# Drive-by-wire skateboard platform

## Who it is for
Research teams that test remote and autonomous driving. They need a low, flat, self-propelled chassis that takes commands from a computer or a radio remote, so that they don't have to convert a car. We are a start-up and need the first units with users within six months. Expect requests for changes after those units. About 60 a year, at a middle price.

## What it must do
- Carry 500 kg, spread over a flat area of at least 900 x 900 mm, no higher than 420 mm when empty.
- Reach 35 km/h.
- Start on a 20% ramp with full load, and stay parked there.
- Turn round between kerbs 7.5 m apart.
- Brake at 4 m/s² or more with full load.
- Drive for 3 hours at a mean draw of 2.5 kW, then recharge within 8 hours.
- Carry a driving computer, a camera and a lidar that looks out from at least 1.2 m up.
- Know its position and heading from satellites, even at a standstill.

## Safety
- A stop button on the vehicle and one in the operator's hand.
- It must still brake when its main controller or data link fails.

## Limits
- At most 2.8 m long, 1.85 m wide and 1.75 m high, sensors included and wheels straight ahead.
- At most 600 kg empty.
- At least 120 mm of ground clearance under the body, standing with full load.
- Paved test sites, outdoors, in rain.
- Battery and electronics within reach of a technician with hand tools.

## Must fit
- Car wheels 17 x 7J with 205/45 R17 tyres (616 mm across), five studs on 114.3 mm, centre bore 67.1 mm.
- A 230 V, 16 A mains supply.

---

**What the loads are**

I take 530 kg empty, so 1,030 kg loaded, or 2,526 N on each wheel if the load sits centrally. A 20% ramp asks for about 1,980 N, plus 150 N of rolling drag. At a tyre radius of 0.308 m that is 656 N·m in all. Three hours at 2.5 kW is 7.5 kWh.

**Where the drive goes**

The deck must stay under 420 mm, so motor, battery and structure compete for the same height. One motor with a differential and shafts would fill the space between the wheels, where I want steering, brakes and electronics. I put a direct-drive motor in each wheel. Four at 240 N·m peak give 960 N·m, against 656. The ramp takes 164 N·m a wheel, twice the lasting 82, so it is for short climbs only. At 350 rpm the tyres do 40 km/h.

The price is unsprung mass and a poor steering geometry. The motor fills the rim, so the steering axis meets the ground 98 mm inside the tyre's middle.

The motor turns round a fixed hollow shaft, through which its cable leaves. Bearings 6209 and 6206 are centred 26.5 and 122 mm from the knuckle, and the tyre's middle lies between them at 82 mm. At the knuckle the shaft is 35 mm with an 18 mm bore, a section modulus of about 3,900 mm³. The wheel load bends it by 2,526 x 0.082 = 207 N·m. A side force of 0.8 times that load adds 622 N·m, which makes 212 MPa. Quenched and tempered 42CrMo4 yields at about 650, but the step to the bearing seat is drawn without a fillet: its radius and the fatigue there have to be worked out. The two keys sit fore and aft, where the vertical load doesn't bend the shaft.

**A battery inside the floor**

Twenty-four lithium iron phosphate cells of 135 Ah give 76.8 V and 10.4 kWh. At 48 V the 17 kW that the inverters may draw would need 350 A; here it is 220 A, on 35 mm² cable. Above 60 V I owe the user touch protection: guards over the terminals, insulation monitoring, and a disconnect at mid-pack that is pulled from outside.

The cells stand in two rows of twelve between the cross bars. The skin over them needs support. A bar right across the deck would end at the charging socket and the disconnect, both in the middle of the side rails. So a 700 mm centre bar hangs between two stringers. With the whole payload on that bar, each stringer sees 2,450 N at mid-span: 304 N·m on 15 x 50 mm, or 49 MPa.

**A frame that can change**

A welded steel frame is cheap to start, but it needs a jig, and it warps where my modules must bolt on. I choose one 30 x 150 mm aluminium section with nut slots and screw ports. A vehicle uses about 7.3 m of it, 440 m a year, enough for a die of its own. The 56 x 50 mm cross bars and the solid corner blocks need two more dies. Nearly everything else is sawn, laser-cut, folded, milled or turned, so a change costs a drawing and no tool.

The deck is an octagon, and its cut corners make room for the steered wheels. They also turn bending into twist. A wheel load 425 mm beyond the corner gives 1.07 kN·m, of which 0.93 twists the diagonal rail. Screws alone would hold that by friction, so two 8 mm spring pins, 114 mm apart, cross each joint. Each carries 8.2 kN, or 16 on a bump that doubles the load, against 21 kN in single shear. Steel fish plates, also pinned, tie the diagonals to the end beams.

Each axle is a module of rails and two bulkheads, bolted to the end beam.

**Wheels that steer at both ends**

With the inner wheel at 33 degrees, steering one axle needs a radius of about 5 m at the outer tyre. Steering both, opposed, needs about 3.3 m. So both modules get the same rack, and the platform can also crab. The two wheels of an axle differ by only 6 degrees at full lock, where this tight turn wants about 15. The tyres will scrub.

Turning a braked wheel at a standstill drags the tyre over the ground: 0.8 x 2,526 x 0.098 = 198 N·m. At full lock the levers are 94 mm on the inner wheel and 158 on the outer, so the rack needs 3.4 kN, and more for the twist of the tyre's contact patch. The worm gear motor gives 42 N·m lasting and 72 peak. On a 12 mm pinion radius that is 3.5 and 6 kN. How much of the peak the patch's twist takes is still to be calculated. A sprung bronze yoke keeps the rack in mesh.

**Keeping the springs low**

A strut standing on the knuckle would reach about 770 mm. Double wishbones let the 326 mm coil-over lean inward from a pivot at 472 mm. The wishbones are milled 6061, and one 7075 knuckle fits all corners. The spring, 120 N/mm, acts on a lever of 150 mm against the wheel's 258, so the wheel feels about 41 N/mm. The payload sinks it by 30 mm at most, of 70 mm available.

**Stopping without the processor**

An electric cylinder pushes a tandem master cylinder, one circuit to each axle. Four calipers of 450 N·m give 5,840 N, or 5.7 m/s². One circuit alone still gives 2.8, and in a straight line. The rear calipers have self-locking parking motors: 900 N·m against the 610 that the ramp asks for.

A stop cuts the drive contactor, while steering keeps its 12 V. The brake cylinder strokes by itself when the stop loop opens or the bus falls silent. The parking driver clamps on its own feed from the 12 V battery. No brake is applied by a spring, so a vehicle with no electrical supply at all won't brake. Two separate channels make that rare, but both live on the same 12 V, so I don't accept it. The brake unit must get a spring that current holds back and that otherwise pushes the master cylinder, so that all four calipers clamp, hard enough to hold a full load on the ramp. Its size, its current and how hard it stops an empty vehicle have to be worked out.

**Leads, hoses and the box**

Power runs inside the deck and through membrane entries in the end beams. Motor cables plug in at the module rails, with angled plugs that lead them clear of the springs. Each brake hose hangs in two slack loops: 220 mm from the module rail to a clip on the upper wishbone, at most 203 mm away, and 260 mm from there to a clip beside the caliper, at most 227 mm away.

Computer, network switch and satellite receiver sit in a box of 30 x 30 profile on the rear module. A mast on it carries lidar and camera. Two antennas, 1.65 m apart, give the heading.

The box breathes through two groups of six slots in its back panel. A bare slot, 8 mm high in 2 mm sheet, lets in rain that leans more than 14 degrees. So each group has a printed hood, screwed on and bedded in sealant, that is open only at its foot, 26 mm below the lowest slot. That opening is 160 x 36 mm, or 5,760 mm² against 5,680 for the slots, so it is no narrower than they are.

**Building and servicing it**

The deck frame comes first, then each module with its steering gear and corners built up in the open. Battery and power electronics are mounted on the belly plate, which rises on two guide pins. Harness, skin, box and covers follow, and the wheels go on last. For service the front cover and the box's front panel come off, then the skin unscrews from above. With its leads undone, the belly plate drops with the pack. The mast stands on its own strip, so the box lid comes off without it.

**Check against the brief**

- Payload 500 kg: on paper the corner pins see 16 of 21 kN and the stringers 49 of about 240 MPa. The pins' pressure on the aluminium and the joints' fatigue must be worked out before the load test.
- Flat area and height: met, 1,000 x 1,000 mm clear of screws, at 374 mm, against 900 x 900 and 420. One rubber strip across it stands 1 mm higher.
- Speed: 40 km/h by motor speed; to be tested with load.
- Ramp: met on torque for short climbs; motor heat and parking to be tested.
- Turning: about 3.3 m against 3.75 allowed; to be tested because of the scrub.
- Braking: 5.7 m/s² by caliper rating, if the tyres grip; to be tested.
- Running time: met, 7.5 of 10.4 kWh.
- Recharge: met, about 7 hours from empty at 20 A, of 8 allowed.
- Computer, camera and lidar: met, all three are carried, and the lidar's base is at 1,380 mm against 1,200.
- Commands: computer and radio receiver are both wired to the control bus; driving by either is to be tested.
- Satellite heading: to be tested, since the mast hides part of one antenna's sky.
- Stop buttons: met, one on the box's back panel and one on the radio remote. Braking after a controller or link failure: to be tested. Braking with no electrical supply at all: missed.
- Size: met with the wheels straight, 2,516 x 1,670 x 1,570 mm against 2,800 x 1,850 x 1,750. At full lock the tyres stand out to about 1.9 m.
- Mass: 530 kg is an estimate, to be weighed.
- Ground clearance: met, 178 mm empty and about 148 loaded against 120, which leaves 28 mm for the tyres' squash.
- Rain: to be tested. The battery bay is sealed; the box has hooded vents at the back and only shelters its units. The computer's cooling has to be tested with the hoods on.
- Service with hand tools: met for access from above. The loaded belly plate weighs about 100 kg, 65 of them cells, so lowering it also takes a lifting table.
- Wheels and mains supply: met, with five M12 studs on 114.3 mm, a 67 mm spigot for the 67.1 bore, and a 1.8 kW charger on a supply of 3.68 kW.
- First units in six months: to be confirmed, and the dies for the sections set the pace.
- Price: not costed.

The master cylinder's spring isn't in the model that follows; it must go in before its release.

design.py (build123d, millimetres) builds the pieces and their assembly, and ends with product, the parts list, where each made piece names the folder of its shop programs. Its other words: bodies: what moves as one, the first standing still; joins: how the copies of a body hold; joints: a tree, each at 0 in the pose drawn; stops: copies that meet at the end of a range; loops: pins that close a linkage; couples: gears, screws, belts and cables; rolls: how it runs on the floor; springs: their two ends; cables: drawn only; order: each copy with the way it comes from, and how far; show: about six seconds of the product at work; along: threaded on before the wire is fixed; bends: pressed aside as the other moves; carries: the load of its use; yearly: how many are made in a year; spec: the ratings, loads, sizes and flows of such a product; drives: what moves each axis; tools: tool points with their payload; tolerances: datums, sizes and fits that matter, by piece. Part 1 of 6:

FILE: design.py
"""Drive-by-wire skateboard chassis: four hub motors, two steered axles, double wishbones, battery in the deck.

End B (+x) is the front and carries the lamps; end A (-x) carries the equipment box and the lidar mast.
Sizes are those of the quarter at +x, +y; the other three are its mirror images.
"""
import math
from collections import defaultdict, namedtuple
from contextlib import contextmanager

from build123d import *


# ---------------------------------------------------------------- threads and holes
PITCH = {3: 0.5, 4: 0.7, 5: 0.8, 6: 1, 8: 1.25, 10: 1.5, 12: 1.75}
CORE = {3: 2.5, 4: 3.3, 5: 4.2, 6: 5, 8: 6.8, 10: 8.5, 12: 10.2}  # tap drills
CLEAR = {3: 3.4, 4: 4.5, 5: 5.5, 6: 6.6, 8: 9, 10: 11, 12: 13}
LEAD_IN = 0.5
TAPER = 1 / 10  # of a ball stud, on its diameter
UP = (Align.CENTER, Align.CENTER, Align.MIN)
DOWN = (Align.CENTER, Align.CENTER, Align.MAX)
PX, NX, PY, NY, PZ, NZ = (1, 0, 0), (-1, 0, 0), (0, 1, 0), (0, -1, 0), (0, 0, 1), (0, 0, -1)
BOTH = (1, -1)
# kind: "plain", "blind", "reamed", "sunk" (countersunk), "taper" (narrows by TAPER), "tapped" (blind), "through" (tapped right through) or "port" (tapped into a hole that is there)
Drilled = namedtuple("Drilled", "at along d depth kind", defaults=["plain"])


def sin(degrees):
    return math.sin(math.radians(degrees))


def cos(degrees):
    return math.cos(math.radians(degrees))


def tan(degrees):
    return math.tan(math.radians(degrees))


def circle_of(count, radius, first=0):
    return [(radius * cos(first + 360 * k / count), radius * sin(first + 360 * k / count)) for k in range(count)]


# ---------------------------------------------------------------- stance
AXLE_X, WHEEL_Y, TYRE_R = 950, 730, 308
AXLE_Z = TYRE_R

# ---------------------------------------------------------------- profiles
SLOT_W, SLOT_LIP, SLOT_ROOM, SLOT_DEEP, SLOT_FLOOR = 8.2, 2.1, 16.6, 9, 9.5  # slot 8, for M6 slot nuts
RAIL_W, RAIL_H, RAIL_WALL, RAIL_BACK = 30, 150, 2.8, 3.5
RAIL_SLOTS, RAIL_PORTS, PORT_WEB = (-50, 0, 50), (-25, 25), 16
CORD, CORD_DEEP, CORD_INSET, CORD_BEND = 3, 2, 26.5, 6  # the foam cord that seals the battery bay lies in a groove inside the screws
PIN_D, PIN_L, PIN_PORT, PIN_INSET, PIN_HEIGHTS = 8, 40, 7, 5, (-57, 57)  # spring pins ISO 8752 carry the deck's twist through its corners
BAR_W, BAR_H, BAR_PORTS, BAR_WALL = 56, 50, (-14, 14), 2.5  # cross bar
POST, POST_ROUND = 30, 2  # box and mast profile
POST_SEAT = 9  # a sunk screw head bears on the slot's floor

# ---------------------------------------------------------------- deck
DECK_LOW = 220
DECK_MID, DECK_TOP = DECK_LOW + RAIL_H / 2, DECK_LOW + RAIL_H
DECK_Y, CORNER_X, DECK_X, CORNER_CUT = 530, 525, 640, 30
NECK_Y = DECK_Y - (DECK_X - CORNER_X) / tan(CORNER_CUT)
MITRE = CORNER_CUT / 2
BLOCK_SIDE, BLOCK_GRIP, BLOCK_BORE = 48, 15, 17
SIDE_RAIL_L = 2 * (CORNER_X - BLOCK_SIDE)
DIAGONAL_L = (DECK_X - CORNER_X) / sin(CORNER_CUT) - BLOCK_SIDE  # along its outer face
BAR_X, BAR_Z, BAR_L = 276, 50, 2 * (DECK_Y - RAIL_W)
# A centre bar between two stringers carries the skin over the cells
STRINGER_Y, STRINGER_T, STRINGER_SCREWS, STRINGER_WAY_D = 350, 15, (-14, 14), 16
STRINGER_L, STRINGER_OUT, TOP_BAR_Z = 2 * BAR_X - BAR_W, STRINGER_Y + STRINGER_T, DECK_MID + BAR_Z
ACCESS_D = 14
SOCKET_W, SOCKET_H, SOCKET_Z, SOCKET_R, SOCKET_SCREWS = 54, 36, 42, 5, 37
DISCONNECT, DISCONNECT_Z, DISCONNECT_SCREWS, DISCONNECT_DEEP = (76, 46), RAIL_PORTS[-1], 48, 22  # in the far rail
CATCH_W, CATCH_T, CATCH_L, CATCH_BARB = 12, 2, 4, 0.6  # the two latches of its plug
AERIAL_X, AERIAL_STUD, AERIAL_STUD_L = 420, 16, RAIL_W + 10  # the radio's aerial, outside the far rail
EARTH_X = {"mains": -100, "belly": -225, "skin": -350}  # earth screws inside the near rail
EARTH_WASHER, EARTH_RING_T, EARTH_BARREL, EARTH_SLEEVE, EARTH_STUD_Y, EARTH_STUD_L = 1, 0.8, 4, (7.3, 17.8), -440, 15
SKIN_T, BELLY_T, PANEL_T = 4, 4, 2
SKIN_TOP = DECK_TOP + SKIN_T
SIDE_SLOT_Y, END_SLOT_X = DECK_Y - RAIL_W / 2, DECK_X - RAIL_W / 2
SKIN_SCREWS_X, END_SCREWS_Y = (-440, -220, 220, 440), (-240, -80, 80, 240)
BELLY_SCREWS_X, BELLY_END_Y, BELLY_BAR_Y = (-430, -140, 140, 430), (-200, 200), (-330, -110, 110, 330)
BREATHER_AT, BREATHER_D = (-195, 440), 12  # the bay's only opening; inverters and charger shed their heat into the belly plate
GUIDE_PIN, GUIDE_PIN_DEEP = (6, 16), 10  # two of them find the belly plate's place
STRIP_X, STRIP_W, STRIP_T = -407, 50, 1
FISH_T, FISH_R, FISH_H, FISH_END, FISH_DIAGONAL, FISH_BOLT, FISH_PINS = 15, 20, 140, 112, 125, 70, (32, 108)  # the pins take the bending and the shear
CABLE_WAY_Y, CABLE_WAY_D, GROMMET_WALL = 150, 40, 1.5
ENTRY_TURN = -45  # of a cable entry's big hole
ENTRY_HOLES = {"motor": (9.5, 0, 13), "top": (11.5, 95, 11), "high": (11.5, 180, 11), "low": (11.5, -95, 11)}  # radius, angle from the big hole, diameter

# ---------------------------------------------------------------- axle module
MODULE_Y, MODULE_END = 310, 1200
MODULE_IN, MODULE_RAIL_Y = MODULE_Y - RAIL_W, MODULE_Y - RAIL_W / 2
MODULE_L = MODULE_END - DECK_X
BULKHEAD_X, BULKHEAD_T, MODULE_TOP = (805, 1065), 15, 496
MODULE_X = sum(BULKHEAD_X) / 2
BULKHEAD_FACE = BULKHEAD_X[0] - BULKHEAD_T / 2
CHEEK_T, CHEEK_X = 6, (672, 1168)
BRACKET_T, BRACKET_D, BRACKET_R = 20, 24, 22
BRACKET_TAPER = (135, 165)  # below these heights over the lower pivot it is as deep as its eyes
BRACKET_LOW_Z, BRACKET_HIGH_Z = tuple(DECK_MID + h for h in RAIL_PORTS), (395, 432)
ANGLE_LEG, ANGLE_T, ANGLE_H, ANGLE_BOLT_X, ANGLE_BOLT_Y = 80, 10, 100, 682, 238
SPARE_HOLES_X = (710, 740, 770)
MOTOR_WAY_X, MOTOR_WAY_D, HOSE_WAY_X, HOSE_WAY_D = 998, 33, 1036, 18  # for the motor's socket and the brake hose
MOTOR_SOCKET, MOTOR_SOCKET_BACK, MOTOR_COUPLING, MOTOR_COUPLING_L, MOTOR_PLUG_L = 32, 14, 36, 24, 38  # threads M32 x 1.5 and M36 x 1.5
PLUG_BEND, PLUG_BEND_R, PLUG_GLAND_L, PLUG_TURN = 45, 20, 22, 45  # the motor plug's angled shell leads its cable up and away from the coil spring
FLOOR_SCREWS_X = (730, 930, 1130)
COVER_SCREW_Y, COVER_R, COVER_RIDGE, COVER_FLANGE, COVER_SKIRT = 220, 3, (793, 1077), 598, 325
COVER_B_LINE = [(COVER_FLANGE, SKIN_TOP), (DECK_X, SKIN_TOP), (COVER_RIDGE[0], MODULE_TOP), (COVER_RIDGE[1], MODULE_TOP), (MODULE_END, SKIN_TOP + 2), (MODULE_END, COVER_SKIRT)]


def cover_z(x):
    """The underside of an axle cover at x."""
    (x0, z0), (x1, z1) = next((a, b) for a, b in zip(COVER_B_LINE, COVER_B_LINE[1:]) if a[0] <= x <= b[0])
    return z0 + (z1 - z0) * (x - x0) / (x1 - x0)


COVER_A_LINE = [(x, cover_z(x)) for x in (CHEEK_X[0] + 2, *COVER_RIDGE, CHEEK_X[1] - 2)]
COVER_TOP = MODULE_TOP + PANEL_T

# ---------------------------------------------------------------- suspension
PIVOT_Y, LOWER_Z, UPPER_Z = 340, 200, 472
LOWER_L, UPPER_L = 258, 212  # pivot to ball joint
LOWER_Y, UPPER_Y = PIVOT_Y + LOWER_L, PIVOT_Y + UPPER_L
DROOP, BUMP = -4.5, 15.5  # of the lower wishbone: 20 mm down and 70 mm up at the wheel
ARM_T, EYE_D, EYE_L, EYE_BORE, EYE_BLEND, APEX_R, ARM_ROUND = 26, 42, 42, 32, 9, 32, 9
BUSH_FLANGE, BUSH_FLANGE_D, BUSH_L, BUSH_BORE = 4, 40, 20, 25
EYE_X = (BULKHEAD_X[0] + BRACKET_T / 2 + BUSH_FLANGE + EYE_L / 2, BULKHEAD_X[1] - BRACKET_T / 2 - BUSH_FLANGE - EYE_L / 2)
ARM_NECK, ARM_FORK, ARM_BAR, ARM_LEG = 32, 62, 26, 24
PIVOT_PLAY, PIVOT_SPIGOT, PIVOT_SPIGOT_L, PIVOT_THREAD, PIVOT_THREAD_L, PIVOT_RELIEF = 0.06, 16, 17, 12, 20, (9.5, 3)
PIVOT_SHAFT_L, PIVOT_FLATS, PIVOT_FLATS_L = BULKHEAD_X[1] - BULKHEAD_X[0], 19, 12  # from its shoulder through the outer bracket; then flats for a spanner
DAMPER_X, DAMPER_ARM, DAMPER_EYE_W, DAMPER_BOLT, DAMPER_WALL = 915, 180, 32, 12, 24
SPACER_D, SPACER_BORE = 36, BUSH_BORE + 0.5
SPACER_SHORT = DAMPER_X - DAMPER_EYE_W / 2 - (EYE_X[0] + EYE_L / 2 + BUSH_FLANGE)
SPACER_LONG = EYE_X[1] - EYE_L / 2 - BUSH_FLANGE - (DAMPER_X + DAMPER_EYE_W / 2)
SPACER_LOWER = EYE_X[1] - EYE_X[0] - EYE_L - 2 * BUSH_FLANGE  # it keeps the lower wishbone's inner bushes in their eyes
CLIP_AT, CLIP_W, CLIP_T, CLIP_LINER, CLIP_FOOT = (60, 75), 12, 0.8, 1.5, 1.8  # P-clip under the upper wishbone
PLATE_CLIP_AT = (54, 50)  # a second one on the caliper plate, from the axle
CLIPS = {5: (11.5, 3.62, 272), 10: (13, 5.34, 285)}  # by bundle: its distance from the screw, the lining's straight run and its arc


def damper_length(swing):
    return math.hypot(DAMPER_ARM * cos(swing), UPPER_Z - LOWER_Z - DAMPER_ARM * sin(swing))


DAMPER_L = damper_length(0)
DAMPER_OUT, DAMPER_IN = damper_length(DROOP) - DAMPER_L, DAMPER_L - damper_length(BUMP)
DAMPER_TUBE, DAMPER_TUBE_L, DAMPER_ROD, COLLAR_AT, COLLAR_T, SEAT_D = 46, 160, 16, 75, 12, 90
BUMP_RUBBER_D, BUMP_RUBBER_L = 42, 45  # it takes the last 28 mm of the wheel's travel
SPRING_WIRE, SPRING_D, SPRING_COILS, SPRING_FITTED, SPRING_FREE = 13, 88, 5.75, 165, 178.5
JOINT_D, JOINT_BALL, JOINT_RISE, JOINT_STUD, JOINT_THREAD, JOINT_COLLAR = 42, 28, 32, 17, 14, 24  # the stud has this size where it enters the knuckle
JOINT_SEAT = JOINT_D - 0.05

# knuckle
KNUCKLE_W, KNUCKLE_IN, KNUCKLE_OUT, EAR_T, EAR_REACH, KNUCKLE_ROUND = 60, 622, 648, 20, 22, 9
KNUCKLE_LOW, KNUCKLE_HIGH = LOWER_Z + JOINT_RISE, UPPER_Z - JOINT_RISE
STEER_T, STEER_BOLT_X, STEER_BOLT_Y, FITTED_D = 12, 17, 592, 13  # fitted bolts DIN 609 M12
TIE_X, TIE_Y, TIE_Z = 790, 560, 385  # a lever of 160 mm straight ahead and 94 mm at the inner wheel's lock of 33 degrees
TIE_RISE = KNUCKLE_HIGH - EAR_T - STEER_T - TIE_Z
TIE_STUD, TIE_ROD_D, TIE_BALL, TIE_SHANK, TIE_COLLAR, SOCKET_FLATS = 14, 14, 24, 68, 21, 32
CALIPER_PLATE_T, CALIPER_LUG, CALIPER_PEG = 10, (100, 48), 52

# ---------------------------------------------------------------- steering gear
RACK_X, RACK_D, RACK_JOINT_Y, RACK_SOCKET, RACK_TRAVEL = 742, 28, 335, 30, 76
RACK_HALF = RACK_JOINT_Y - RACK_SOCKET
TUBE_END = RACK_HALF - RACK_TRAVEL
MODULE_M, PINION_TEETH, PINION_SHIFT, BACKLASH = 2, 12, 0.3, 0.12
PINION_R = MODULE_M * PINION_TEETH / 2
RACK_PITCH_LINE, RACK_GAPS = 9, 29
RACK_CUT = RACK_GAPS * math.pi * MODULE_M / 2
PINION_DROP = RACK_PITCH_LINE + PINION_R + PINION_SHIFT * MODULE_M
PINION_Z = TIE_Z - PINION_DROP
PINION_TURN = math.degrees(RACK_TRAVEL / PINION_R)
HOUSING_W, HOUSING_BACK, HOUSING_LOW, HOUSING_HIGH = 90, 34, 55, 33  # from the rack's axis
HOUSING_FRONT = BULKHEAD_FACE - RACK_X
HOUSING_SCREWS = [(y, z) for y in (-32, 32) for z in (-23, 23)]  # about the pinion
FAR_BEARING, NEAR_BEARING = (17, 40, 12), (20, 47, 14)  # 6203, 6204
FAR_SEAT, FAR_FIT, NEAR_FIT, SEAT_FIT = -29, -0.012, 0.012, 0.025  # the far journal slides into its bearing, g6; near journal m5, seats N7
PINION_FACE, PINION_END_D, PINION_END_L, PINION_KEY = 26, 18, 75, (6, 6, 32)
TUBE_D, TUBE_BORE, TUBE_SPIGOT, TUBE_SPIGOT_L, TUBE_NOSE, GUIDE_D, GUIDE_L = 50, 30, 44, 15, 46, 32, 25
AIR_GROOVE_W, AIR_GROOVE_DEEP, AIR_GROOVE_L = 6, 3, GUIDE_L + 4  # over each rack bush: the two bellows breathe into each other
SUPPORT_Y, SUPPORT_T, SUPPORT_R, SUPPORT_SCREW = 185, 20, 32, 18
YOKE_W, YOKE_L, YOKE_PLAY, YOKE_LOW, YOKE_HIGH = 24, 32, 0.1, 10, 32.7
YOKE_POCKET, YOKE_POCKET_L, YOKE_CAP_T, YOKE_SCREW = 16, 14, 5, 24
YOKE_SPRING_D, YOKE_SPRING_WIRE, YOKE_SPRING_COILS, YOKE_SPRING_FREE = 15, 2.2, 3, 16.5
YOKE_SPRING_L = HOUSING_HIGH - YOKE_HIGH + YOKE_POCKET_L
GEARBOX_SCREW_Y, GEARBOX_FLANGE, GEARBOX_L, GEARBOX_R = 60, 8, 76, 48
WORM_DROP, WORM_AT, WORM_END = 50, 42, 184
BELLOWS_FROM, BELLOWS_ROD, BELLOWS_HOLE, BELLOWS_X = 210, 125, 46, RACK_X + 8  # its window lies where the tie rod swings
BELLOWS_FOLDS = (15, 10)  # over the rack and over the tie rod; they open out at full lock

# ---------------------------------------------------------------- hub motor, heights along the axle from the knuckle's outer face
STUB_D, STUB_THREAD, STUB_THREAD_L, STUB_BORE, STUB_KEY = 35, 30, 28, 18, (10, 8, 32)
STUB_KEY_TURNS = (90, -90)  # two keys, on the sides where the wheel's load doesn't bend the stub
STUB_RELIEF, STUB_RELIEF_L = 27.6, 4
STUB_L = KNUCKLE_OUT - KNUCKLE_IN + CALIPER_PLATE_T - 1
INNER_BEARING, OUTER_BEARING, SEAL = (45, 85, 19), (30, 62, 16), (45, 62, 8)  # 6209, 6206
INNER_AT, OUTER_AT, SEAL_AT = 17, 114, 4
HUB_FIT, SHIM = -0.02, (30, 42, 1)  # the standing inner rings slide on, g6; the shim, DIN 988, is chosen to leave 0.05 of end play at most
SPIDER_FIT, BOND_LINE = 0.09, 0.15  # the spider is shrunk on and still grips when hot; the magnet ring's bond is elastic
COLLAR_D, LEAD_HOLE_AT = 56, 49
STACK_AT, STACK_L, STACK_D, SPIDER_D, SPIDER_BORE, SPIDER_KEY = 61, 40, 244, 180, 50, (14, 9, 32)
SPIDER_HUB, SPIDER_RIM, SPOKES, SPOKE_W, SPIDER_SHOULDER = 78, 8, 6, 14, 3
STATOR_SLOTS, COIL_HEAD, COIL_R, POLES, SLOT_MOUTH = 36, 10, (98, 118), 40, 4.2
MAGNET_D, MAGNET_AT, MAGNET_L, AIR_GAP = 262, 53, 49, 0.8
DRUM_D, DRUM_BORE, DRUM_AT, DRUM_FACE, HUB_SPIGOT, HUB_SPIGOT_L = 286, MAGNET_D + 2 * BOND_LINE, 44, 132, 67, 10  # spigot for a 67.1 centre bore
DRUM_RELIEF = 50  # clears the outer bearing's inner ring
COVER_T, COVER_SPIGOT, COVER_RECESS, COVER_SCREWS, COVER_PCD = 8, 8, 250, 10, 274
DISC_AT, DISC_T, DISC_D, DISC_PILOT, DISC_BOSS, DISC_SCREWS, DISC_PCD = 7, 8, 240, 76, 128, 5, 104
O_RING_D, O_RING, O_GROOVE_W, O_GROOVE_DEEP = 257.5, 2.5, 3.2, 2
HALL_R, HALL_TURN, HALL_SCREWS_R, HALL_SPACER, BOARD_T = (56, 123), 60, (62, 84), 12, 1.6  # the Hall board stands on the spoke at HALL_TURN
LATCH, LATCH_R, LATCH_STEP = (1.5, 4, 3.2), 120.6, 3 * 360 / STATOR_SLOTS  # the Hall latches lie in every third slot's mouth, 120 electrical degrees apart
HALL_PLUG = (72, -14)
STUDS, STUD_PCD, STUD_D = 5, 114.3, 13  # wheel bolts 5 x 114.3, M12 x 1.5

# ---------------------------------------------------------------- wheel, 17 x 7J; heights from the tyre's middle
RIM_SEAT, RIM_LIP, RIM_HALF, RIM_OUT = 218.3, 235.5, 89, 103
RIM_PAD = KNUCKLE_OUT + DRUM_FACE - WHEEL_Y
NUT_SEAT = RIM_PAD + 8
TREAD_GROOVES, TREAD_BLOCKS = (-57, -21, 21, 57), 60
WHEEL_TURN = {"B near": 0, "B far": 0, "A near": -12, "A far": 0}

# ---------------------------------------------------------------- battery
CELL, CELLS_IN_ROW, ROW_X, POLE_X, POLE_D, POLE_H = (194, 54, 113), 12, 128, 70, 18, 4
PAD_T, END_PLATE_T, END_PLATE_W, ROD_X, END_PLATE_SCREW = 1, 12, 234, 106, 60
SEPARATOR_T, GUARD_W, GUARD_T, GUARD_H, GUARD_SEAT = 1, 184, 2, 133, 50  # both of flame-retardant sheet, UL 94 V-0
CELL_PITCH = CELL[1] + SEPARATOR_T
ROW_L = CELLS_IN_ROW * CELL_PITCH + SEPARATOR_T
CELL_LOW = DECK_LOW + PAD_T
POLE_TOP = CELL_LOW + CELL[2] + POLE_H
BUSBAR_W, BUSBAR_T = 24, 2
BUSBAR_SLOT, PACK_SLOT = 8.6, 11  # the slots take up the scatter of the cells' thickness
PACK_WASHER = (6.4, 25, 1.5)  # bedded in sealant with its screw, it shuts a slot in the belly plate
SENSOR_X, SENSOR_D, SENSOR_L, SENSOR_SCREWS = POLE_X - ROW_X, 38, 16, 28  # the current sensor, round one of the pack's middle leads

# ---------------------------------------------------------------- electrics
TRACTION_D, MOTOR_CABLE_D, MAIN_12V_D, FEED_12V_D, FEED_D, BUS_D, PIPE_D, COAX_D, EARTH_D = 11, 13, 11, 10, 8, 6, 5, 4, 3.5  # cables, hoses
FEED_H, SIDE_H = 58, 20  # of sockets above the belly plate
# A bought unit: length (x), width (y), height, the screws beneath, and its sockets: the way out, the place on that face, the cable.
Unit = namedtuple("Unit", "l w h screws sockets")
INVERTER = Unit(150, 190, 62, 4, {"feed": (PZ, -58, 0, TRACTION_D), "motor": (PX, 0, 30, MOTOR_CABLE_D), 1: (PX, 55, 30, BUS_D), -1: (PX, -55, 30, BUS_D)})
CHARGER = Unit(280, 110, 70, 4, {"mains": (NY, 0, FEED_H, FEED_D), "out": (NY, 0, SIDE_H, FEED_D), "bus": (NX, -14, FEED_H, BUS_D)})
CONVERTER = Unit(150, 130, 55, 2, {"in": (PZ, -2, -30, FEED_D), "minus": (PZ, -22, -30, MAIN_12V_D), "plus": (PZ, -42, -30, MAIN_12V_D), "enable": (PZ, 10, -54, COAX_D),
                                   1: (NX, 10, 25, MAIN_12V_D), -1: (NX, -10, 25, MAIN_12V_D)})
MANAGER = Unit(120, 90, 35, 2, {"bus in": (PZ, 45, 5, BUS_D), "bus out": (NX, 0, SIDE_H, BUS_D), "charger": (PZ, 25, -7, BUS_D), "sensor": (PZ, 0, -17, COAX_D), -1: (PZ, -20, -27, PIPE_D), 1: (PZ, -40, -37, PIPE_D)})
RECEIVER = Unit(110, 80, 35, 2, {"bus in": (PX, 0, SIDE_H, BUS_D), "bus out": (PZ, -30, 5, BUS_D), "aerial": (PZ, 20, 0, COAX_D)})
FUSE = Unit(100, 44, 40, 2, {"in": (PZ, 32, 0, TRACTION_D), "out": (NX, 0, SIDE_H, TRACTION_D), "tap": (PX, -8, SIDE_H, COAX_D)})
CONTACTOR = Unit(80, 66, 48, 2, {"in": (NX, -14, SIDE_H, TRACTION_D), "out": (PX, -14, SIDE_H, TRACTION_D), "coil": (PX, 18, SIDE_H, COAX_D)})
RELAY = Unit(70, 50, 40, 2, {"in": (PY, -20, SIDE_H, MAIN_12V_D), "out": (PX, -11, SIDE_H, MAIN_12V_D), "switch": (PZ, 0, -16, BUS_D), "enable": (PY, 26, SIDE_H, COAX_D)})
DISTRIBUTOR = Unit(130, 140, 72, 2, {
    "plus": (NX, -24, SIDE_H, TRACTION_D), "coil": (NX, 3, SIDE_H, COAX_D), "unswitched": (NX, 30, SIDE_H, COAX_D), "charger": (NX, 48, SIDE_H, FEED_D), "minus": (PZ, -55, 21, TRACTION_D),
    "B near": (PX, 33, FEED_H, TRACTION_D), "B far": (PX, 15, FEED_H, TRACTION_D), "controller": (PX, -1, FEED_H, BUS_D), "steering B": (PX, -26, FEED_H, FEED_12V_D), "brake": (PX, -42, FEED_H, FEED_12V_D),
    "A near": (NX, 57, FEED_H, TRACTION_D), "A far": (NX, 41, FEED_H, TRACTION_D), "converter": (NX, 5, FEED_H, FEED_D), "12 V minus": (NX, -10, FEED_H, MAIN_12V_D),
    "steering A": (NX, -26, FEED_H, FEED_12V_D), "computer": (NX, -40, FEED_H, BUS_D), "12 V plus": (NX, -55, FEED_H, MAIN_12V_D)})
STEER_DRIVER = Unit(80, 110, 44, 2, {"feed": (NX, 0, 32, FEED_12V_D), "bus": (NX, 35, 32, BUS_D), "motor": (NY, -31, SIDE_H, FEED_12V_D), "link": (PY, 20, SIDE_H, BUS_D)})
PARKING_DRIVER = Unit(80, 110, 44, 2, {"bus": (NX, -35, 32, BUS_D), "link": (NY, 20, SIDE_H, BUS_D), 1: (PZ, 25, 25, COAX_D), -1: (PZ, 5, -25, COAX_D),
                                       "plus": (PZ, -5, 30, COAX_D), "minus": (PZ, -5, 12, COAX_D), "stop": (PZ, -22, 15, COAX_D)})
COMPUTER = Unit(220, 240, 85, 4, {"feed": (PZ, -90, 100, BUS_D), "bus": (PZ, -102, 85, BUS_D), "network": (PZ, -60, -100, BUS_D)})
SWITCH = Unit(130, 80, 30, 2, {"lidar": (PZ, -45, -20, BUS_D), "camera": (PZ, -45, 5, COAX_D), "computer": (PZ, -15, 0, BUS_D), "navigator": (PZ, 30, 0, BUS_D)})
NAVIGATOR = Unit(120, 100, 45, 2, {"antenna B": (PZ, -45, -20, COAX_D), "antenna A": (PZ, -20, 20, COAX_D), "network": (PZ, 30, 0, BUS_D)})
INVERTER_AT, CHARGER_AT, CONVERTER_AT, MANAGER_AT, RECEIVER_AT = (410, 185), (0, 432), (-410, 0), (-400, 425), (400, 425)
FUSE_AT, CONTACTOR_AT, DISTRIBUTOR_AT, RELAY_AT = (-90, -407), (-120, -464), (113, -428), (-432, -472)
STEER_DRIVER_AT, PARKING_DRIVER_AT, COMPUTER_AT, SWITCH_AT, NAVIGATOR_AT = (885, -150), (885, 150), (935, 0), (935, -205), (935, 200)
PLUG_OUT = 12
VCU_AT, VCU_BOARD, VCU_HOLES, VCU_CASE, VCU_WALL, VCU_BOSS_H = (420, 0), (100, 80), (92, 72), (108, 104, 36), 3, 9
VCU_LID_SCREWS, VCU_FEET, VCU_PLUGS = (96, 92), 68, {"feed": (-1, -12), "stop": (-1, 12), -1: (1, -18), "panel": (1, 0), 1: (1, 18)}  # plugs: end, y
VCU_LED = (2, 25)
PLUG_NOSE, PLUG_PEG, PLUG_PITCH = 8.9, 4.32, 3  # Micro-Fit 3.0 header: mouth and peg from the first row of pins
PANEL_PEGS = (-2.35, 2.35)  # the panel's header has eight ways and two pegs, so that no bus plug fits it
AUX_BATTERY, AUX_X, AUX_STRAP_W, AUX_STRAP_Y, AUX_STRAP_END = (77, 181, 167), 995, 30, 112, 126
AUX_POST, TRAY_LIP, AUX_PAD, AUX_SEAT = (-29.5, 70, 10), 25, 6, 4  # the strap squeezes the foam pad to AUX_SEAT
AUX_POST_D, AUX_FUSE, AUX_CLAMP = 12, (26, 44, 26), (26, 26, 20)
BRAKE_X, BRAKE_Z, BRAKE_STROKE, BRAKE_MOUNT, BRAKE_SCREW, BRAKE_FOOT = 990, 275, 30, (100, 20, 95), 36, 30
BRAKE_CHAMBER_Y = {"A": 100, "B": 130}  # each chamber of the master cylinder has two ports and serves one axle

# ---------------------------------------------------------------- box and mast, drawn at +x and stood on end A
BOX_TOP = 743
BOX_POST_X = (DECK_X + POST / 2, MODULE_END - POST / 2)
BOX_POST_L, BOX_RAIL_Z = BOX_TOP - POST - DECK_TOP, BOX_TOP - POST / 2
MAST_X, BOX_REAR_RAIL_X = 682, 1158
STAY_Y, STAY_L = 120, BOX_REAR_RAIL_X - MAST_X - POST  # two stays keep the rail under the mast from turning
SIDE_SCREWS_X, SIDE_SCREWS_Z, SIDE_PANEL_FROM = (810, 1060), (480, 685), DECK_X + POST + 2
LID_SCREWS_X, FRONT_SCREW_Z, BACK_SCREWS_Z = (712, 930, 1140), 690, (430, 690)
LID_FROM, LID_SEAM = MAST_X + POST / 2 + 2, 1  # the mast stands on a strip of its own, so that the lid comes off
FOOT, FOOT_W, FOOT_T, FOOT_HOLE = 28, 20, 4, 13
LAMP_Y, LAMP_Z, LAMP_D, LAMP_L, LAMP_WAY_X = 150, 400, 70, 42, 1176
SKIRT_Z = DECK_MID + RAIL_SLOTS[-1]
STOP_Z, BOX_VENTS, BOX_VENT = 640, 6, (120, 8)
VENTS_Y, VENTS_Z = 170, STOP_Z - 40
HOOD_W, HOOD_DEEP, HOOD_LOW, HOOD_HIGH, HOOD_FALL, HOOD_WALL, HOOD_SCREW = 166, 39, -80, 63, 20, 3, 92  # over each group of vents; it stands out no further than the stop button
MAST_FOOT = BOX_TOP + PANEL_T
MAST_LOW_Y, MAST_HIGH_Y, MAST_LOW_L, MAST_HIGH_L = 150, 90, 225, 315
MAST_BAR_L = 2 * MAST_LOW_Y + POST
MAST_MID = MAST_FOOT + MAST_LOW_L + 2 * POST
MAST_TOP = MAST_MID + MAST_HIGH_L + POST
LIDAR_X, LIDAR_W, LIDAR_H, LIDAR_PLATE, LIDAR_PLATE_T = 700, 110, 188, (116, 150), 5
LIDAR_SCREW, LIDAR_PLATE_SCREW, LIDAR_WAY = (14, 30), 64, (22, -45, 12)
TIES_Z = (1075, 1265)
CAP_T, CAP_PEG = 3, 8
ANTENNA_X, ANTENNA_D, ANTENNA_POST, ANTENNA_PLATE = (915, -739), 150, 112, (80, 140, 2)
SWITCHES_AT, SWITCHES, SWITCHES_HOLE, SWITCHES_SCREW = (1138, -135), (56, 150), (40, 116), 66

# ---------------------------------------------------------------- remote
REMOTE_AT, REMOTE = (106, -305), (172, 132, 64)


# ================================================================ features
def drill(holes):
    """Cuts a list of holes into the piece that is being built. Threads are plain, at their major diameter."""
    tools = []
    for hole in holes:
        mouth = Plane(hole.at, z_dir=hole.along)
        if hole.kind == "taper":
            tools.append(Solid.make_cone(hole.d / 2, (hole.d - TAPER * hole.depth) / 2, hole.depth, mouth))
        else:
            tools.append(Solid.make_cylinder(hole.d / 2, hole.depth, mouth))
        if hole.kind == "tapped":
            tools.append(Solid.make_cylinder(CORE[hole.d] / 2, 3 * PITCH[hole.d], mouth.offset(hole.depth)))
        if hole.kind == "sunk":
            tools.append(Solid.make_cone(hole.d, hole.d / 2, hole.d / 2, mouth))
    add(tools, mode=Mode.SUBTRACT)


def outline(points, plane=Plane.XY):
    """A closed outline through points; a third number rounds that corner."""
    corners = [Vector(*p[:2]) for p in points]
    radii = [p[2] if len(p) > 2 else 0 for p in points]
    ends, edges = [], []
    for k, (corner, radius) in enumerate(zip(corners, radii)):
        back, on = (corners[k - 1] - corner).normalized(), (corners[(k + 1) % len(corners)] - corner).normalized()
        half = math.acos(max(-1, min(1, back.dot(on)))) / 2
        reach = radius / math.tan(half) if radius else 0
        middle = corner + (back + on).normalized() * (radius / math.sin(half) - radius) if radius else None
        ends.append((corner + back * reach, middle, corner + on * reach))
    for k, (start, middle, end) in enumerate(ends):
        if (start - ends[k - 1][2]).length > 1e-6:
            edges.append(Edge.make_line(ends[k - 1][2], start))
        if middle is not None:
            edges.append(Edge.make_three_point_arc(start, middle, end))
    face = Face(Wire(edges))
    return plane.from_local_coords(face if face.normal_at().Z > 0 else -face)


def turn(points, mode=Mode.ADD, plane=Plane.XY):
    """Revolves a half section of (radius, height) about the plane's z."""
    section = outline(points, Plane(plane.origin, x_dir=plane.x_dir, z_dir=-plane.y_dir))
    revolve(section, Axis(plane.origin, plane.z_dir), mode=mode)


def sleeve(inside, outside, low, high, lead=0):
    """The half section of a ring, with a lead-in on its four edges."""
    a, b = inside / 2, outside / 2
    if not lead:
        return [(a, low), (b, low), (b, high), (a, high)]
    return [(a + lead, low), (b - lead, low), (b, low + lead), (b, high - lead), (b - lead, high), (a + lead, high), (a, high - lead), (a, low + lead)]


def beside(line, distance):
    """A polyline moved to its left."""
    ways = [Vector(b[0] - a[0], b[1] - a[1]).normalized() for a, b in zip(line, line[1:])]
    lefts = [Vector(-w.Y, w.X) for w in ways]
    shifts = [lefts[0], *((a + b) / (1 + a.dot(b)) for a, b in zip(lefts, lefts[1:])), lefts[-1]]
    return [(p[0] + s.X * distance, p[1] + s.Y * distance) for p, s in zip(line, shifts)]


def folds(line):
    """The angle at each corner of a polyline, positive to the left."""
    ways = [math.degrees(math.atan2(b[1] - a[1], b[0] - a[0])) for a, b in zip(line, line[1:])]
    return [(b - a + 180) % 360 - 180 for a, b in zip(ways, ways[1:])]


def fold(line, thickness, radius, width):
    """A folded sheet, `width` along y, whose underside follows a line of (x, z)."""
    turns = folds(line)
    under = [0, *(radius + thickness * (t > 0) for t in turns), 0]
    over = [0, *(radius + thickness * (t < 0) for t in turns), 0]
    points = [(*p, r) for p, r in zip(line, under)] + [(*p, r) for p, r in zip(beside(line, thickness), over)][::-1]
    extrude(outline(points, Plane.XZ), amount=width / 2, both=True)


def t_slot(at, inward, wall=0):
    """The section of a slot whose mouth is at `at`; with `wall`, of the metal round it."""
    mouth, room, floor, deep = SLOT_W / 2, SLOT_ROOM / 2, SLOT_FLOOR / 2, SLOT_DEEP
    half = [(mouth, -1), (mouth, SLOT_LIP), (room, SLOT_LIP), (room, deep - room + floor), (floor, deep)]
    if wall:
        half = [(room + wall, -1), (room + wall, deep - room + floor + 0.4 * wall), (floor + 0.4 * wall, deep + wall)]
    points = half + [(-s, d) for s, d in half[::-1]]
    return outline([(at[0] + inward[0] * d + inward[1] * s, at[1] + inward[1] * d - inward[0] * s) for s, d in points])


def rail_section():
    """30 x 150: three slots in the outer face (-x here), one above and one below, two screw ports in webs that bear the bolts across them, two pin ports, two grooves for a seal."""
    slots = [((-RAIL_W / 2, h), (1, 0)) for h in RAIL_SLOTS] + [((0, s * RAIL_H / 2), (0, -s)) for s in BOTH]
    with BuildSketch() as hollow:
        with Locations(((RAIL_WALL - RAIL_BACK) / 2, 0)):
            Rectangle(RAIL_W - RAIL_WALL - RAIL_BACK, 2 * RAIL_SLOTS[-1])
        add([t_slot(*slot, RAIL_WALL) for slot in slots[:3]], mode=Mode.SUBTRACT)
        with Locations(*[(0, h) for h in RAIL_PORTS]):
            Rectangle(RAIL_W, PORT_WEB, mode=Mode.SUBTRACT)
    with BuildSketch() as section:
        Rectangle(RAIL_W, RAIL_H)
        add([t_slot(*slot) for slot in slots], mode=Mode.SUBTRACT)
        add(hollow.sketch, mode=Mode.SUBTRACT)
        with Locations(*[(0, h) for h in RAIL_PORTS]):
            Circle(CORE[10] / 2, mode=Mode.SUBTRACT)
        with Locations(*[(PIN_INSET, h) for h in PIN_HEIGHTS]):
            Circle(PIN_PORT / 2, mode=Mode.SUBTRACT)
        with Locations(*[(CORD_INSET - RAIL_W / 2, s * RAIL_H / 2) for s in BOTH]):
            Rectangle(CORD, 2 * CORD_DEEP, mode=Mode.SUBTRACT)
    return section.face()


def bar_section():
    """56 x 50: one slot above, two screw ports on a web."""
    slot = ((0, BAR_H / 2), (0, -1))
    with BuildSketch() as hollow:
        Rectangle(BAR_W - 2 * BAR_WALL, BAR_H - 2 * BAR_WALL)
        add(t_slot(*slot, BAR_WALL), mode=Mode.SUBTRACT)
        Rectangle(BAR_W, BAR_WALL, mode=Mode.SUBTRACT)
        with Locations(*[(w, 0) for w in BAR_PORTS]):
            Circle(4 + BAR_WALL, mode=Mode.SUBTRACT)
    with BuildSketch() as section:
        Rectangle(BAR_W, BAR_H)
        add(t_slot(*slot), mode=Mode.SUBTRACT)
        add(hollow.sketch, mode=Mode.SUBTRACT)
        with Locations(*[(w, 0) for w in BAR_PORTS]):
            Circle(CORE[8] / 2, mode=Mode.SUBTRACT)
    return section.face()


def post_section():
    """30 x 30: a slot in each face and one screw port."""
    with BuildSketch() as section:
        RectangleRounded(POST, POST, POST_ROUND)
        add([t_slot((-x * POST / 2, -y * POST / 2), (x, y)) for x, y in ((1, 0), (-1, 0), (0, 1), (0, -1))], mode=Mode.SUBTRACT)
        Circle(CORE[8] / 2, mode=Mode.SUBTRACT)
    return section.face()


def length_of(section, start, end):
    """A length of profile along x."""
    extrude(Plane.YZ.offset(start).from_local_coords(section), amount=end - start, dir=PX)


def ports(x, inward, places, d, depth):
    return [Drilled((x, w, h), (inward, 0, 0), d, depth, "port") for w, h in places]


def rail_ports(x, inward):
    return ports(x, inward, [(0, h) for h in RAIL_PORTS], 10, 34)


def pin_holes(middle, along, inward):
    """In the end of a rail or of a corner block; `inward` points into the deck."""
    return [Drilled(tuple(Vector(middle) + Vector(inward) * PIN_INSET + (0, 0, h)), tuple(along), PIN_D, PIN_L / 2 + 1, "blind") for h in PIN_HEIGHTS]


def across_rail(x, heights, d, depth=RAIL_W):
    return [Drilled((x, -RAIL_W / 2, h), PY, d, depth) for h in heights]


def post_ports(length):
    return [hole for s in BOTH for hole in ports(s * length / 2, -s, [(0, 0)], 8, 24)]


def sunk_screw(x, inward):
    """A hole across a 30 x 30 profile for an M8 screw whose head lies in the slot."""
    mouth = (x, -inward[1] * POST / 2, -inward[2] * POST / 2)
    return [Drilled(mouth, inward, ACCESS_D, POST_SEAT), Drilled(mouth, inward, CLEAR[8], POST)]


def keyway(key, at, depth, radius):
    """A closed keyway along z in the +x side of a shaft."""
    with BuildSketch(Plane((radius - depth, 0, at), x_dir=PZ, z_dir=PX)) as slot:
        SlotOverall(key[2], key[0])
    return slot.sketch


def thread(d, start, end, male=False, pitch=None):
    return {"male": male, "d": d, "pitch": pitch or PITCH[d], "from": list(start), "to": list(end)}


def threads_of(holes):
    return [thread(h.d, h.at, tuple(Vector(h.at) + Vector(h.along) * h.depth)) for h in holes]


# ================================================================ deck
BAR_SCREWS = [(a * BAR_X + w, b * BAR_Z) for a in BOTH for b in BOTH for w in BAR_PORTS]
SIDE_RAIL_SEATS = [Drilled((x, -RAIL_W / 2, h), PY, ACCESS_D, RAIL_W - RAIL_BACK) for x, h in BAR_SCREWS]
SIDE_RAIL_HOLES = [hole for s in BOTH for hole in rail_ports(s * SIDE_RAIL_L / 2, -s) + pin_holes((s * SIDE_RAIL_L / 2, 0, 0), (-s, 0, 0), PY)]
SIDE_RAIL_HOLES += [Drilled((x, RAIL_W / 2, h), NY, CLEAR[8], RAIL_BACK) for x, h in BAR_SCREWS]
NEAR_RAIL_HOLES = [Drilled((s * SOCKET_SCREWS, RAIL_W / 2, RAIL_PORTS[-1]), NY, 4, 7.2, "tapped") for s in BOTH] + [Drilled((x, RAIL_W / 2, RAIL_PORTS[-1]), NY, 5, 10, "tapped") for x in EARTH_X.values()]
FAR_RAIL_HOLES = [Drilled((s * DISCONNECT_SCREWS, RAIL_W / 2, RAIL_PORTS[-1]), NY, 4, 7.2, "tapped") for s in BOTH] + across_rail(-AERIAL_X, [0], AERIAL_STUD + 0.5)
NEAR_WINDOW, FAR_WINDOW = ((SOCKET_W, SOCKET_H), SOCKET_Z), (DISCONNECT, DISCONNECT_Z)


def side_rail(window, holes):
    size, height = window
    with BuildPart() as rail:
        length_of(rail_section(), -SIDE_RAIL_L / 2, SIDE_RAIL_L / 2)
        with BuildSketch(Plane.XZ):
            with Locations((0, height)):
                RectangleRounded(*size, SOCKET_R)
        extrude(amount=RAIL_W, both=True, mode=Mode.SUBTRACT)
        drill(SIDE_RAIL_SEATS + SIDE_RAIL_HOLES + holes)
    return rail.part


def make_side_rail():
    return side_rail(NEAR_WINDOW, NEAR_RAIL_HOLES)


def make_far_side_rail():
    return side_rail(FAR_WINDOW, FAR_RAIL_HOLES)


DIAGONAL_INSIDE, FISH_PIN_DEEP = DIAGONAL_L - RAIL_W * tan(MITRE), PIN_L / 2 + 1
DIAGONAL_HOLES = rail_ports(0, 1) + pin_holes((0, 0, 0), PX, PY) + across_rail(DIAGONAL_INSIDE - FISH_BOLT, RAIL_PORTS, CLEAR[10])
DIAGONAL_HOLES += [Drilled((DIAGONAL_INSIDE - along, RAIL_W / 2, h), NY, PIN_D, FISH_PIN_DEEP + 1, "blind") for along in FISH_PINS for h in RAIL_PORTS]


def make_diagonal_rail():
    with BuildPart() as rail:
        length_of(rail_section(), 0, DIAGONAL_L)
        split(bisect_by=Plane((DIAGONAL_L, -RAIL_W / 2, 0), z_dir=(cos(MITRE), sin(MITRE), 0)), keep=Keep.BOTTOM)
        drill(DIAGONAL_HOLES)
    return rail.part


END_BEAM_HOLES = [hole for s in BOTH for y in (MODULE_RAIL_Y, ANGLE_BOLT_Y) for hole in across_rail(s * y, RAIL_PORTS, CLEAR[10])]
END_BEAM_WAYS = [hole for s in (-1, 0, 1) for hole in across_rail(s * CABLE_WAY_Y, [0], CABLE_WAY_D)]


def make_end_beam():
    with BuildPart() as beam:
        length_of(rail_section(), -NECK_Y, NECK_Y)
        for s in BOTH:
            split(bisect_by=Plane((s * NECK_Y, -RAIL_W / 2, 0), z_dir=(s * cos(MITRE), sin(MITRE), 0)), keep=Keep.BOTTOM)
        drill(END_BEAM_HOLES + END_BEAM_WAYS)
    return beam.part


def bar_ports(length):
    return [hole for s in BOTH for hole in ports(s * length / 2, -s, [(w, 0) for w in BAR_PORTS], 8, 26)]


CROSS_BAR_HOLES, CENTRE_BAR_HOLES = bar_ports(BAR_L), bar_ports(2 * STRINGER_Y)
# The heads of the stringers' screws bear on the inside of the wall that lies against the stringer.
TOP_BAR_HOLES = CROSS_BAR_HOLES + [Drilled((s * (STRINGER_Y + STRINGER_T / 2), side * BAR_W / 2, h), (0, -side, 0), d, depth, "blind")
                                   for s in BOTH for h in STRINGER_SCREWS for side, d, depth in ((-1, ACCESS_D, 0.75 * BAR_W), (1, CLEAR[8], BAR_WALL + 1))]


def length_of_bar(length, holes):
    with BuildPart() as bar:
        length_of(bar_section(), -length / 2, length / 2)
        drill(holes)
    return bar.part


def make_cross_bar():
    return length_of_bar(BAR_L, CROSS_BAR_HOLES)


def make_top_cross_bar():
    return length_of_bar(BAR_L, TOP_BAR_HOLES)


def make_centre_bar():
    return length_of_bar(2 * STRINGER_Y, CENTRE_BAR_HOLES)


STRINGER_WAYS = {(row, side): row * (ROW_X - side * POLE_X) for row in BOTH for side in BOTH}  # in line with the cells' terminals
STRINGER_HOLES = [Drilled((s * STRINGER_L / 2, 0, h), (-s, 0, 0), 8, 26, "tapped") for s in BOTH for h in STRINGER_SCREWS]
STRINGER_HOLES += [Drilled((x, -STRINGER_T / 2, 0), PY, d, STRINGER_T) for places, d in ((BAR_PORTS, CLEAR[8]), (STRINGER_WAYS.values(), STRINGER_WAY_D)) for x in places]
STRINGER_HOLES += [Drilled((SENSOR_X + s * SENSOR_SCREWS, STRINGER_T / 2, 0), NY, 5, STRINGER_T, "through") for s in BOTH]


def make_stringer():
    with BuildPart() as stringer:
        Box(STRINGER_L, STRINGER_T, BAR_H)
        drill(STRINGER_HOLES)
    return stringer.part


def deck_line(inset, bend):
    """The deck's outline, `inset` further in and rounded in its corner blocks."""
    quarter = [(DECK_X - inset, NECK_Y - inset * tan(MITRE)), (CORNER_X - inset * tan(45 - MITRE), DECK_Y - inset, bend)]
    half = quarter + [(-p[0], *p[1:]) for p in quarter[::-1]]
    return outline(half + [(p[0], -p[1], *p[2:]) for p in half[::-1]])


def cord_plan():
    with BuildSketch(mode=Mode.PRIVATE) as plan:
        add(deck_line(CORD_INSET - CORD / 2, CORD_BEND + CORD / 2))
        add(deck_line(CORD_INSET + CORD / 2, CORD_BEND - CORD / 2), mode=Mode.SUBTRACT)
    return plan.face()


def make_bay_seal():
    """Skin and belly plate squeeze it by a third. The rails' butt joints and mitres are bedded in sealant."""
    with BuildPart() as seal:
        extrude(cord_plan(), amount=CORD, dir=PZ)
    return seal.part


SLANT = Vector(sin(CORNER_CUT), -cos(CORNER_CUT), 0)  # along the diagonal rail, from the corner to the neck
SLANT_IN = Vector(-cos(CORNER_CUT), -sin(CORNER_CUT), 0)
BLOCK_OUTLINE = [(-BLOCK_SIDE, 0), (-BLOCK_SIDE, -RAIL_W), (-RAIL_W * tan(45 - MITRE), -RAIL_W), tuple(SLANT * BLOCK_SIDE + SLANT_IN * RAIL_W)[:2], tuple(SLANT * BLOCK_SIDE)[:2], (0, 0)]
BLOCK_SEATS = [(Vector(BLOCK_GRIP - BLOCK_SIDE, -RAIL_W / 2, 0), Vector(PX)), (SLANT * (BLOCK_SIDE - BLOCK_GRIP) + SLANT_IN * RAIL_W / 2, -SLANT)]
BLOCK_PINS = [hole for (seat, out), inward in zip(BLOCK_SEATS, (NY, SLANT_IN)) for hole in pin_holes(seat - out * BLOCK_GRIP, out, inward)]
BLOCK_GUIDE = Drilled((-RAIL_W / 2 * tan(45 - MITRE), -RAIL_W / 2, -RAIL_H / 2), PZ, GUIDE_PIN[0], GUIDE_PIN_DEEP, "blind")


def make_corner_block():
    with BuildPart() as block:
        extrude(outline(BLOCK_OUTLINE), amount=RAIL_H / 2, both=True)
        for seat, out in BLOCK_SEATS:
            drill([Drilled(seat + (0, 0, h), way, d, depth) for h in RAIL_PORTS for way, d, depth in ((out, BLOCK_BORE, 2 * BLOCK_SIDE), (-out, CLEAR[10], BLOCK_GRIP))])
        for s in BOTH:
            extrude(Pos(-CORNER_X, -DECK_Y, s * RAIL_H / 2) * cord_plan(), amount=CORD_DEEP, both=True, mode=Mode.SUBTRACT)
        drill([*BLOCK_PINS, BLOCK_GUIDE])
    return block.part


# The fish plate's z points into the deck, its x along the end beam toward the diagonal rail.
FISH_CORNER_Y = NECK_Y - RAIL_W * tan(MITRE)
FISH_LINE = [(-FISH_END, 0), (0, 0), (FISH_DIAGONAL * cos(CORNER_CUT), FISH_DIAGONAL * sin(CORNER_CUT))]
FISH_HOLES = [Drilled((y - FISH_CORNER_Y, h, 0), PZ, CLEAR[10], FISH_T) for y in (MODULE_RAIL_Y, ANGLE_BOLT_Y) for h in RAIL_PORTS]
FISH_HOLES += [Drilled((along * cos(CORNER_CUT), h, along * sin(CORNER_CUT)), (-sin(CORNER_CUT), 0, cos(CORNER_CUT)), d, FISH_T, kind)
               for along, d, kind in ((FISH_BOLT, 10, "through"), *((along, PIN_D, "reamed") for along in FISH_PINS)) for h in RAIL_PORTS]

def make_fish_plate():
    with BuildPart() as plate:
        fold(FISH_LINE, FISH_T, FISH_R, FISH_H)
        drill(FISH_HOLES)
    return plate.part


DECK_OUTLINE = [(CORNER_X, -DECK_Y), (DECK_X, -NECK_Y), (DECK_X, NECK_Y), (CORNER_X, DECK_Y), (-CORNER_X, DECK_Y), (-DECK_X, NECK_Y), (-DECK_X, -NECK_Y), (-CORNER_X, -DECK_Y)]
SKIN_SCREWS = [(x, s * SIDE_SLOT_Y) for s in BOTH for x in SKIN_SCREWS_X] + [(-END_SLOT_X, y) for y in END_SCREWS_Y[1:3]]
FLANGE_SCREWS = [(END_SLOT_X, y) for y in END_SCREWS_Y]
FOOT_SCREWS = [(-END_SLOT_X, s * MODULE_RAIL_Y) for s in BOTH]
EARTH_STUDS = {"belly": (EARTH_X["belly"], EARTH_STUD_Y), "skin": (STRIP_X, EARTH_STUD_Y)}  # the skin's lies under the rubber strip
AERIAL_WAY, AERIAL_WAY_D = (660, -266), 10  # the antenna's lead goes in through the cover here


def plate(points, thickness, holes):
    """A flat plate on z = 0 with round holes (x, y, diameter)."""
    extrude(outline(points), amount=thickness)
    drill([Drilled((x, y, 0), PZ, d, thickness) for x, y, d in holes])


def m6(places):
    return [(x, y, CLEAR[6]) for x, y in places]


def make_deck_skin():
    with BuildPart() as skin:
        plate(DECK_OUTLINE, SKIN_T, m6(SKIN_SCREWS + FLANGE_SCREWS + FOOT_SCREWS) + [(*EARTH_STUDS["skin"], 5)])
    return skin.part


def make_deck_strip():
    with BuildPart() as strip:
        Box(STRIP_W, 2 * DECK_Y - 6, STRIP_T, align=UP)
    return strip.part


def feet(unit, at=(0, 0)):
    """Where the screws go into an electrical unit from below."""
    corners = [(1, 1), (-1, -1), (1, -1), (-1, 1)][:unit.screws]
    return [(at[0] + a * (unit.l / 2 - 10), at[1] + b * (unit.w / 2 - 10)) for a, b in corners]


BELLY_UNITS = [("Inverter", INVERTER, (a * INVERTER_AT[0], b * INVERTER_AT[1])) for a in BOTH for b in BOTH]
BELLY_UNITS += [("Charger", CHARGER, CHARGER_AT), ("DC-DC converter", CONVERTER, CONVERTER_AT), ("Battery manager", MANAGER, MANAGER_AT), ("Radio receiver", RECEIVER, RECEIVER_AT),
                ("Main fuse", FUSE, FUSE_AT), ("Main contactor", CONTACTOR, CONTACTOR_AT), ("Distribution box", DISTRIBUTOR, DISTRIBUTOR_AT), ("Ignition relay", RELAY, RELAY_AT)]
BELLY_SCREWS = [(x, s * SIDE_SLOT_Y) for s in BOTH for x in BELLY_SCREWS_X] + [(s * END_SLOT_X, y) for s in BOTH for y in BELLY_END_Y] + [(s * BAR_X, y) for s in BOTH for y in BELLY_BAR_Y]
PACK_SCREWS = [(a * ROW_X + c * END_PLATE_SCREW, b * (ROW_L + END_PLATE_T) / 2) for a in BOTH for b in BOTH for c in BOTH]
VCU_SCREWS = [(VCU_AT[0], VCU_AT[1] + s * VCU_FEET) for s in BOTH]
GUIDE_PINS = [(s * (CORNER_X + BLOCK_GUIDE.at[0]), s * (DECK_Y + BLOCK_GUIDE.at[1])) for s in BOTH]


def make_belly_plate():
    with BuildPart() as belly:
        plate(DECK_OUTLINE, BELLY_T, m6(BELLY_SCREWS + GUIDE_PINS + VCU_SCREWS + [foot for _, unit, at in BELLY_UNITS for foot in feet(unit, at)]) + [(*EARTH_STUDS["belly"], 5), (*BREATHER_AT, BREATHER_D + 0.3)])
        with BuildSketch():
            with Locations(*PACK_SCREWS):
                SlotOverall(PACK_SLOT, CLEAR[6], rotation=90)
        extrude(amount=BELLY_T, mode=Mode.SUBTRACT)
    return belly.part


# ================================================================ axle module
def module_rail_holes(hand):
    """The rail runs from the deck at x = 0 toward hand * x."""
    holes = rail_ports(0, hand)
    for x, d in ((ANGLE_BOLT_X, CLEAR[10]), (MODULE_END - RAIL_W / 2, CLEAR[10]), *((x, CLEAR[8]) for x in BULKHEAD_X)):
        holes += across_rail(hand * (x - DECK_X), RAIL_PORTS, d)
    return holes + [hole for x in SPARE_HOLES_X for hole in across_rail(hand * (x - DECK_X), RAIL_PORTS[:1], CLEAR[8])]


MODULE_RAIL_WAYS = [(BELLOWS_X - DECK_X, TIE_Z - DECK_MID, 2 * BELLOWS_HOLE), (MOTOR_WAY_X - DECK_X, 0, MOTOR_WAY_D), (HOSE_WAY_X - DECK_X, 0, HOSE_WAY_D)]


def make_module_rail_right():
    with BuildPart() as rail:
        length_of(rail_section(), 0, MODULE_L)
        drill(module_rail_holes(1) + [hole for x, h, d in MODULE_RAIL_WAYS for hole in across_rail(x, [h], d)])
    return rail.part


def make_module_rail_left():
    with BuildPart() as rail:
        add(mirror(make_module_rail_right(), Plane.YZ, mode=Mode.PRIVATE))
    return rail.part


NOSE_BEAM_HOLES = [hole for s in BOTH for hole in rail_ports(s * MODULE_IN, -s)]


def make_nose_beam():
    with BuildPart() as beam:
        length_of(rail_section(), -MODULE_IN, MODULE_IN)
        drill(NOSE_BEAM_HOLES)
    return beam.part


ANGLE_HOLES = [hole for h in RAIL_PORTS for hole in (Drilled((ANGLE_BOLT_X - DECK_X, 0, h), PY, 10, ANGLE_T, "through"), Drilled((0, MODULE_IN - ANGLE_BOLT_Y, h), PX, 10, ANGLE_T, "through"))]


def make_module_angle():
    with BuildPart() as angle:
        extrude(outline([(0, 0), (ANGLE_LEG, 0), (ANGLE_LEG, ANGLE_T), (ANGLE_T, ANGLE_T), (ANGLE_T, ANGLE_LEG), (0, ANGLE_LEG)]), amount=ANGLE_H / 2, both=True)
        drill(ANGLE_HOLES)
    return angle.part


# The bulkhead's x runs across the vehicle, its y is the height above the floor, its z points away from the deck.
BULKHEAD_WIDE = MODULE_Y - CHEEK_T
BULKHEAD_WINDOWS = [(s * 170, 282, 160, 76) for s in BOTH] + [(s * 170, 448, 170, 50) for s in BOTH] + [(0, 272, 110, 56), (0, 448, 110, 50)]
BULKHEAD_CUT = [(0, PINION_Z, 36)] + [(s * SUPPORT_Y + s * SUPPORT_T / 2, TIE_Z + z, CLEAR[8]) for s in BOTH for z in (-SUPPORT_SCREW, SUPPORT_SCREW)]
BULKHEAD_HOLES = [Drilled((s * y, z, BULKHEAD_T / 2), (-s, 0, 0), 8, 20, "tapped") for s in BOTH for y, heights in ((MODULE_IN, BRACKET_LOW_Z), (BULKHEAD_WIDE, BRACKET_HIGH_Z)) for z in heights]
BULKHEAD_HOLES += [Drilled((s * COVER_SCREW_Y, MODULE_TOP, BULKHEAD_T / 2), NY, 6, 12, "tapped") for s in BOTH]
BULKHEAD_HOLES += [Drilled((y, PINION_Z + z, BULKHEAD_T), NZ, CLEAR[8], BULKHEAD_T, "sunk") for y, z in HOUSING_SCREWS]
BULKHEAD_HOLES += [Drilled((s * GEARBOX_SCREW_Y, PINION_Z, BULKHEAD_T), NZ, 10, BULKHEAD_T, "through") for s in BOTH]


def bulkhead_blank():
    half = [(MODULE_IN, DECK_LOW + 1), (MODULE_IN, DECK_TOP + 3, 2), (BULKHEAD_WIDE, DECK_TOP + 3), (BULKHEAD_WIDE, MODULE_TOP)]
    with BuildSketch() as blank:
        add(outline(half + [(-p[0], *p[1:]) for p in half[::-1]]))
        for x, y, w, h in BULKHEAD_WINDOWS:
            with Locations((x, y)):
                RectangleRounded(w, h, 15, mode=Mode.SUBTRACT)
        with Locations(BULKHEAD_CUT[0][:2]):
            Circle(BULKHEAD_CUT[0][2] / 2, mode=Mode.SUBTRACT)
    return blank.face()


BULKHEAD_HOLES += [Drilled((x, y, BULKHEAD_T), NZ, d, BULKHEAD_T) for x, y, d in BULKHEAD_CUT[1:]]


def make_bulkhead():
    with BuildPart() as bulkhead:
        extrude(bulkhead_blank(), amount=BULKHEAD_T, dir=PZ)
        drill(BULKHEAD_HOLES)
    return bulkhead.part
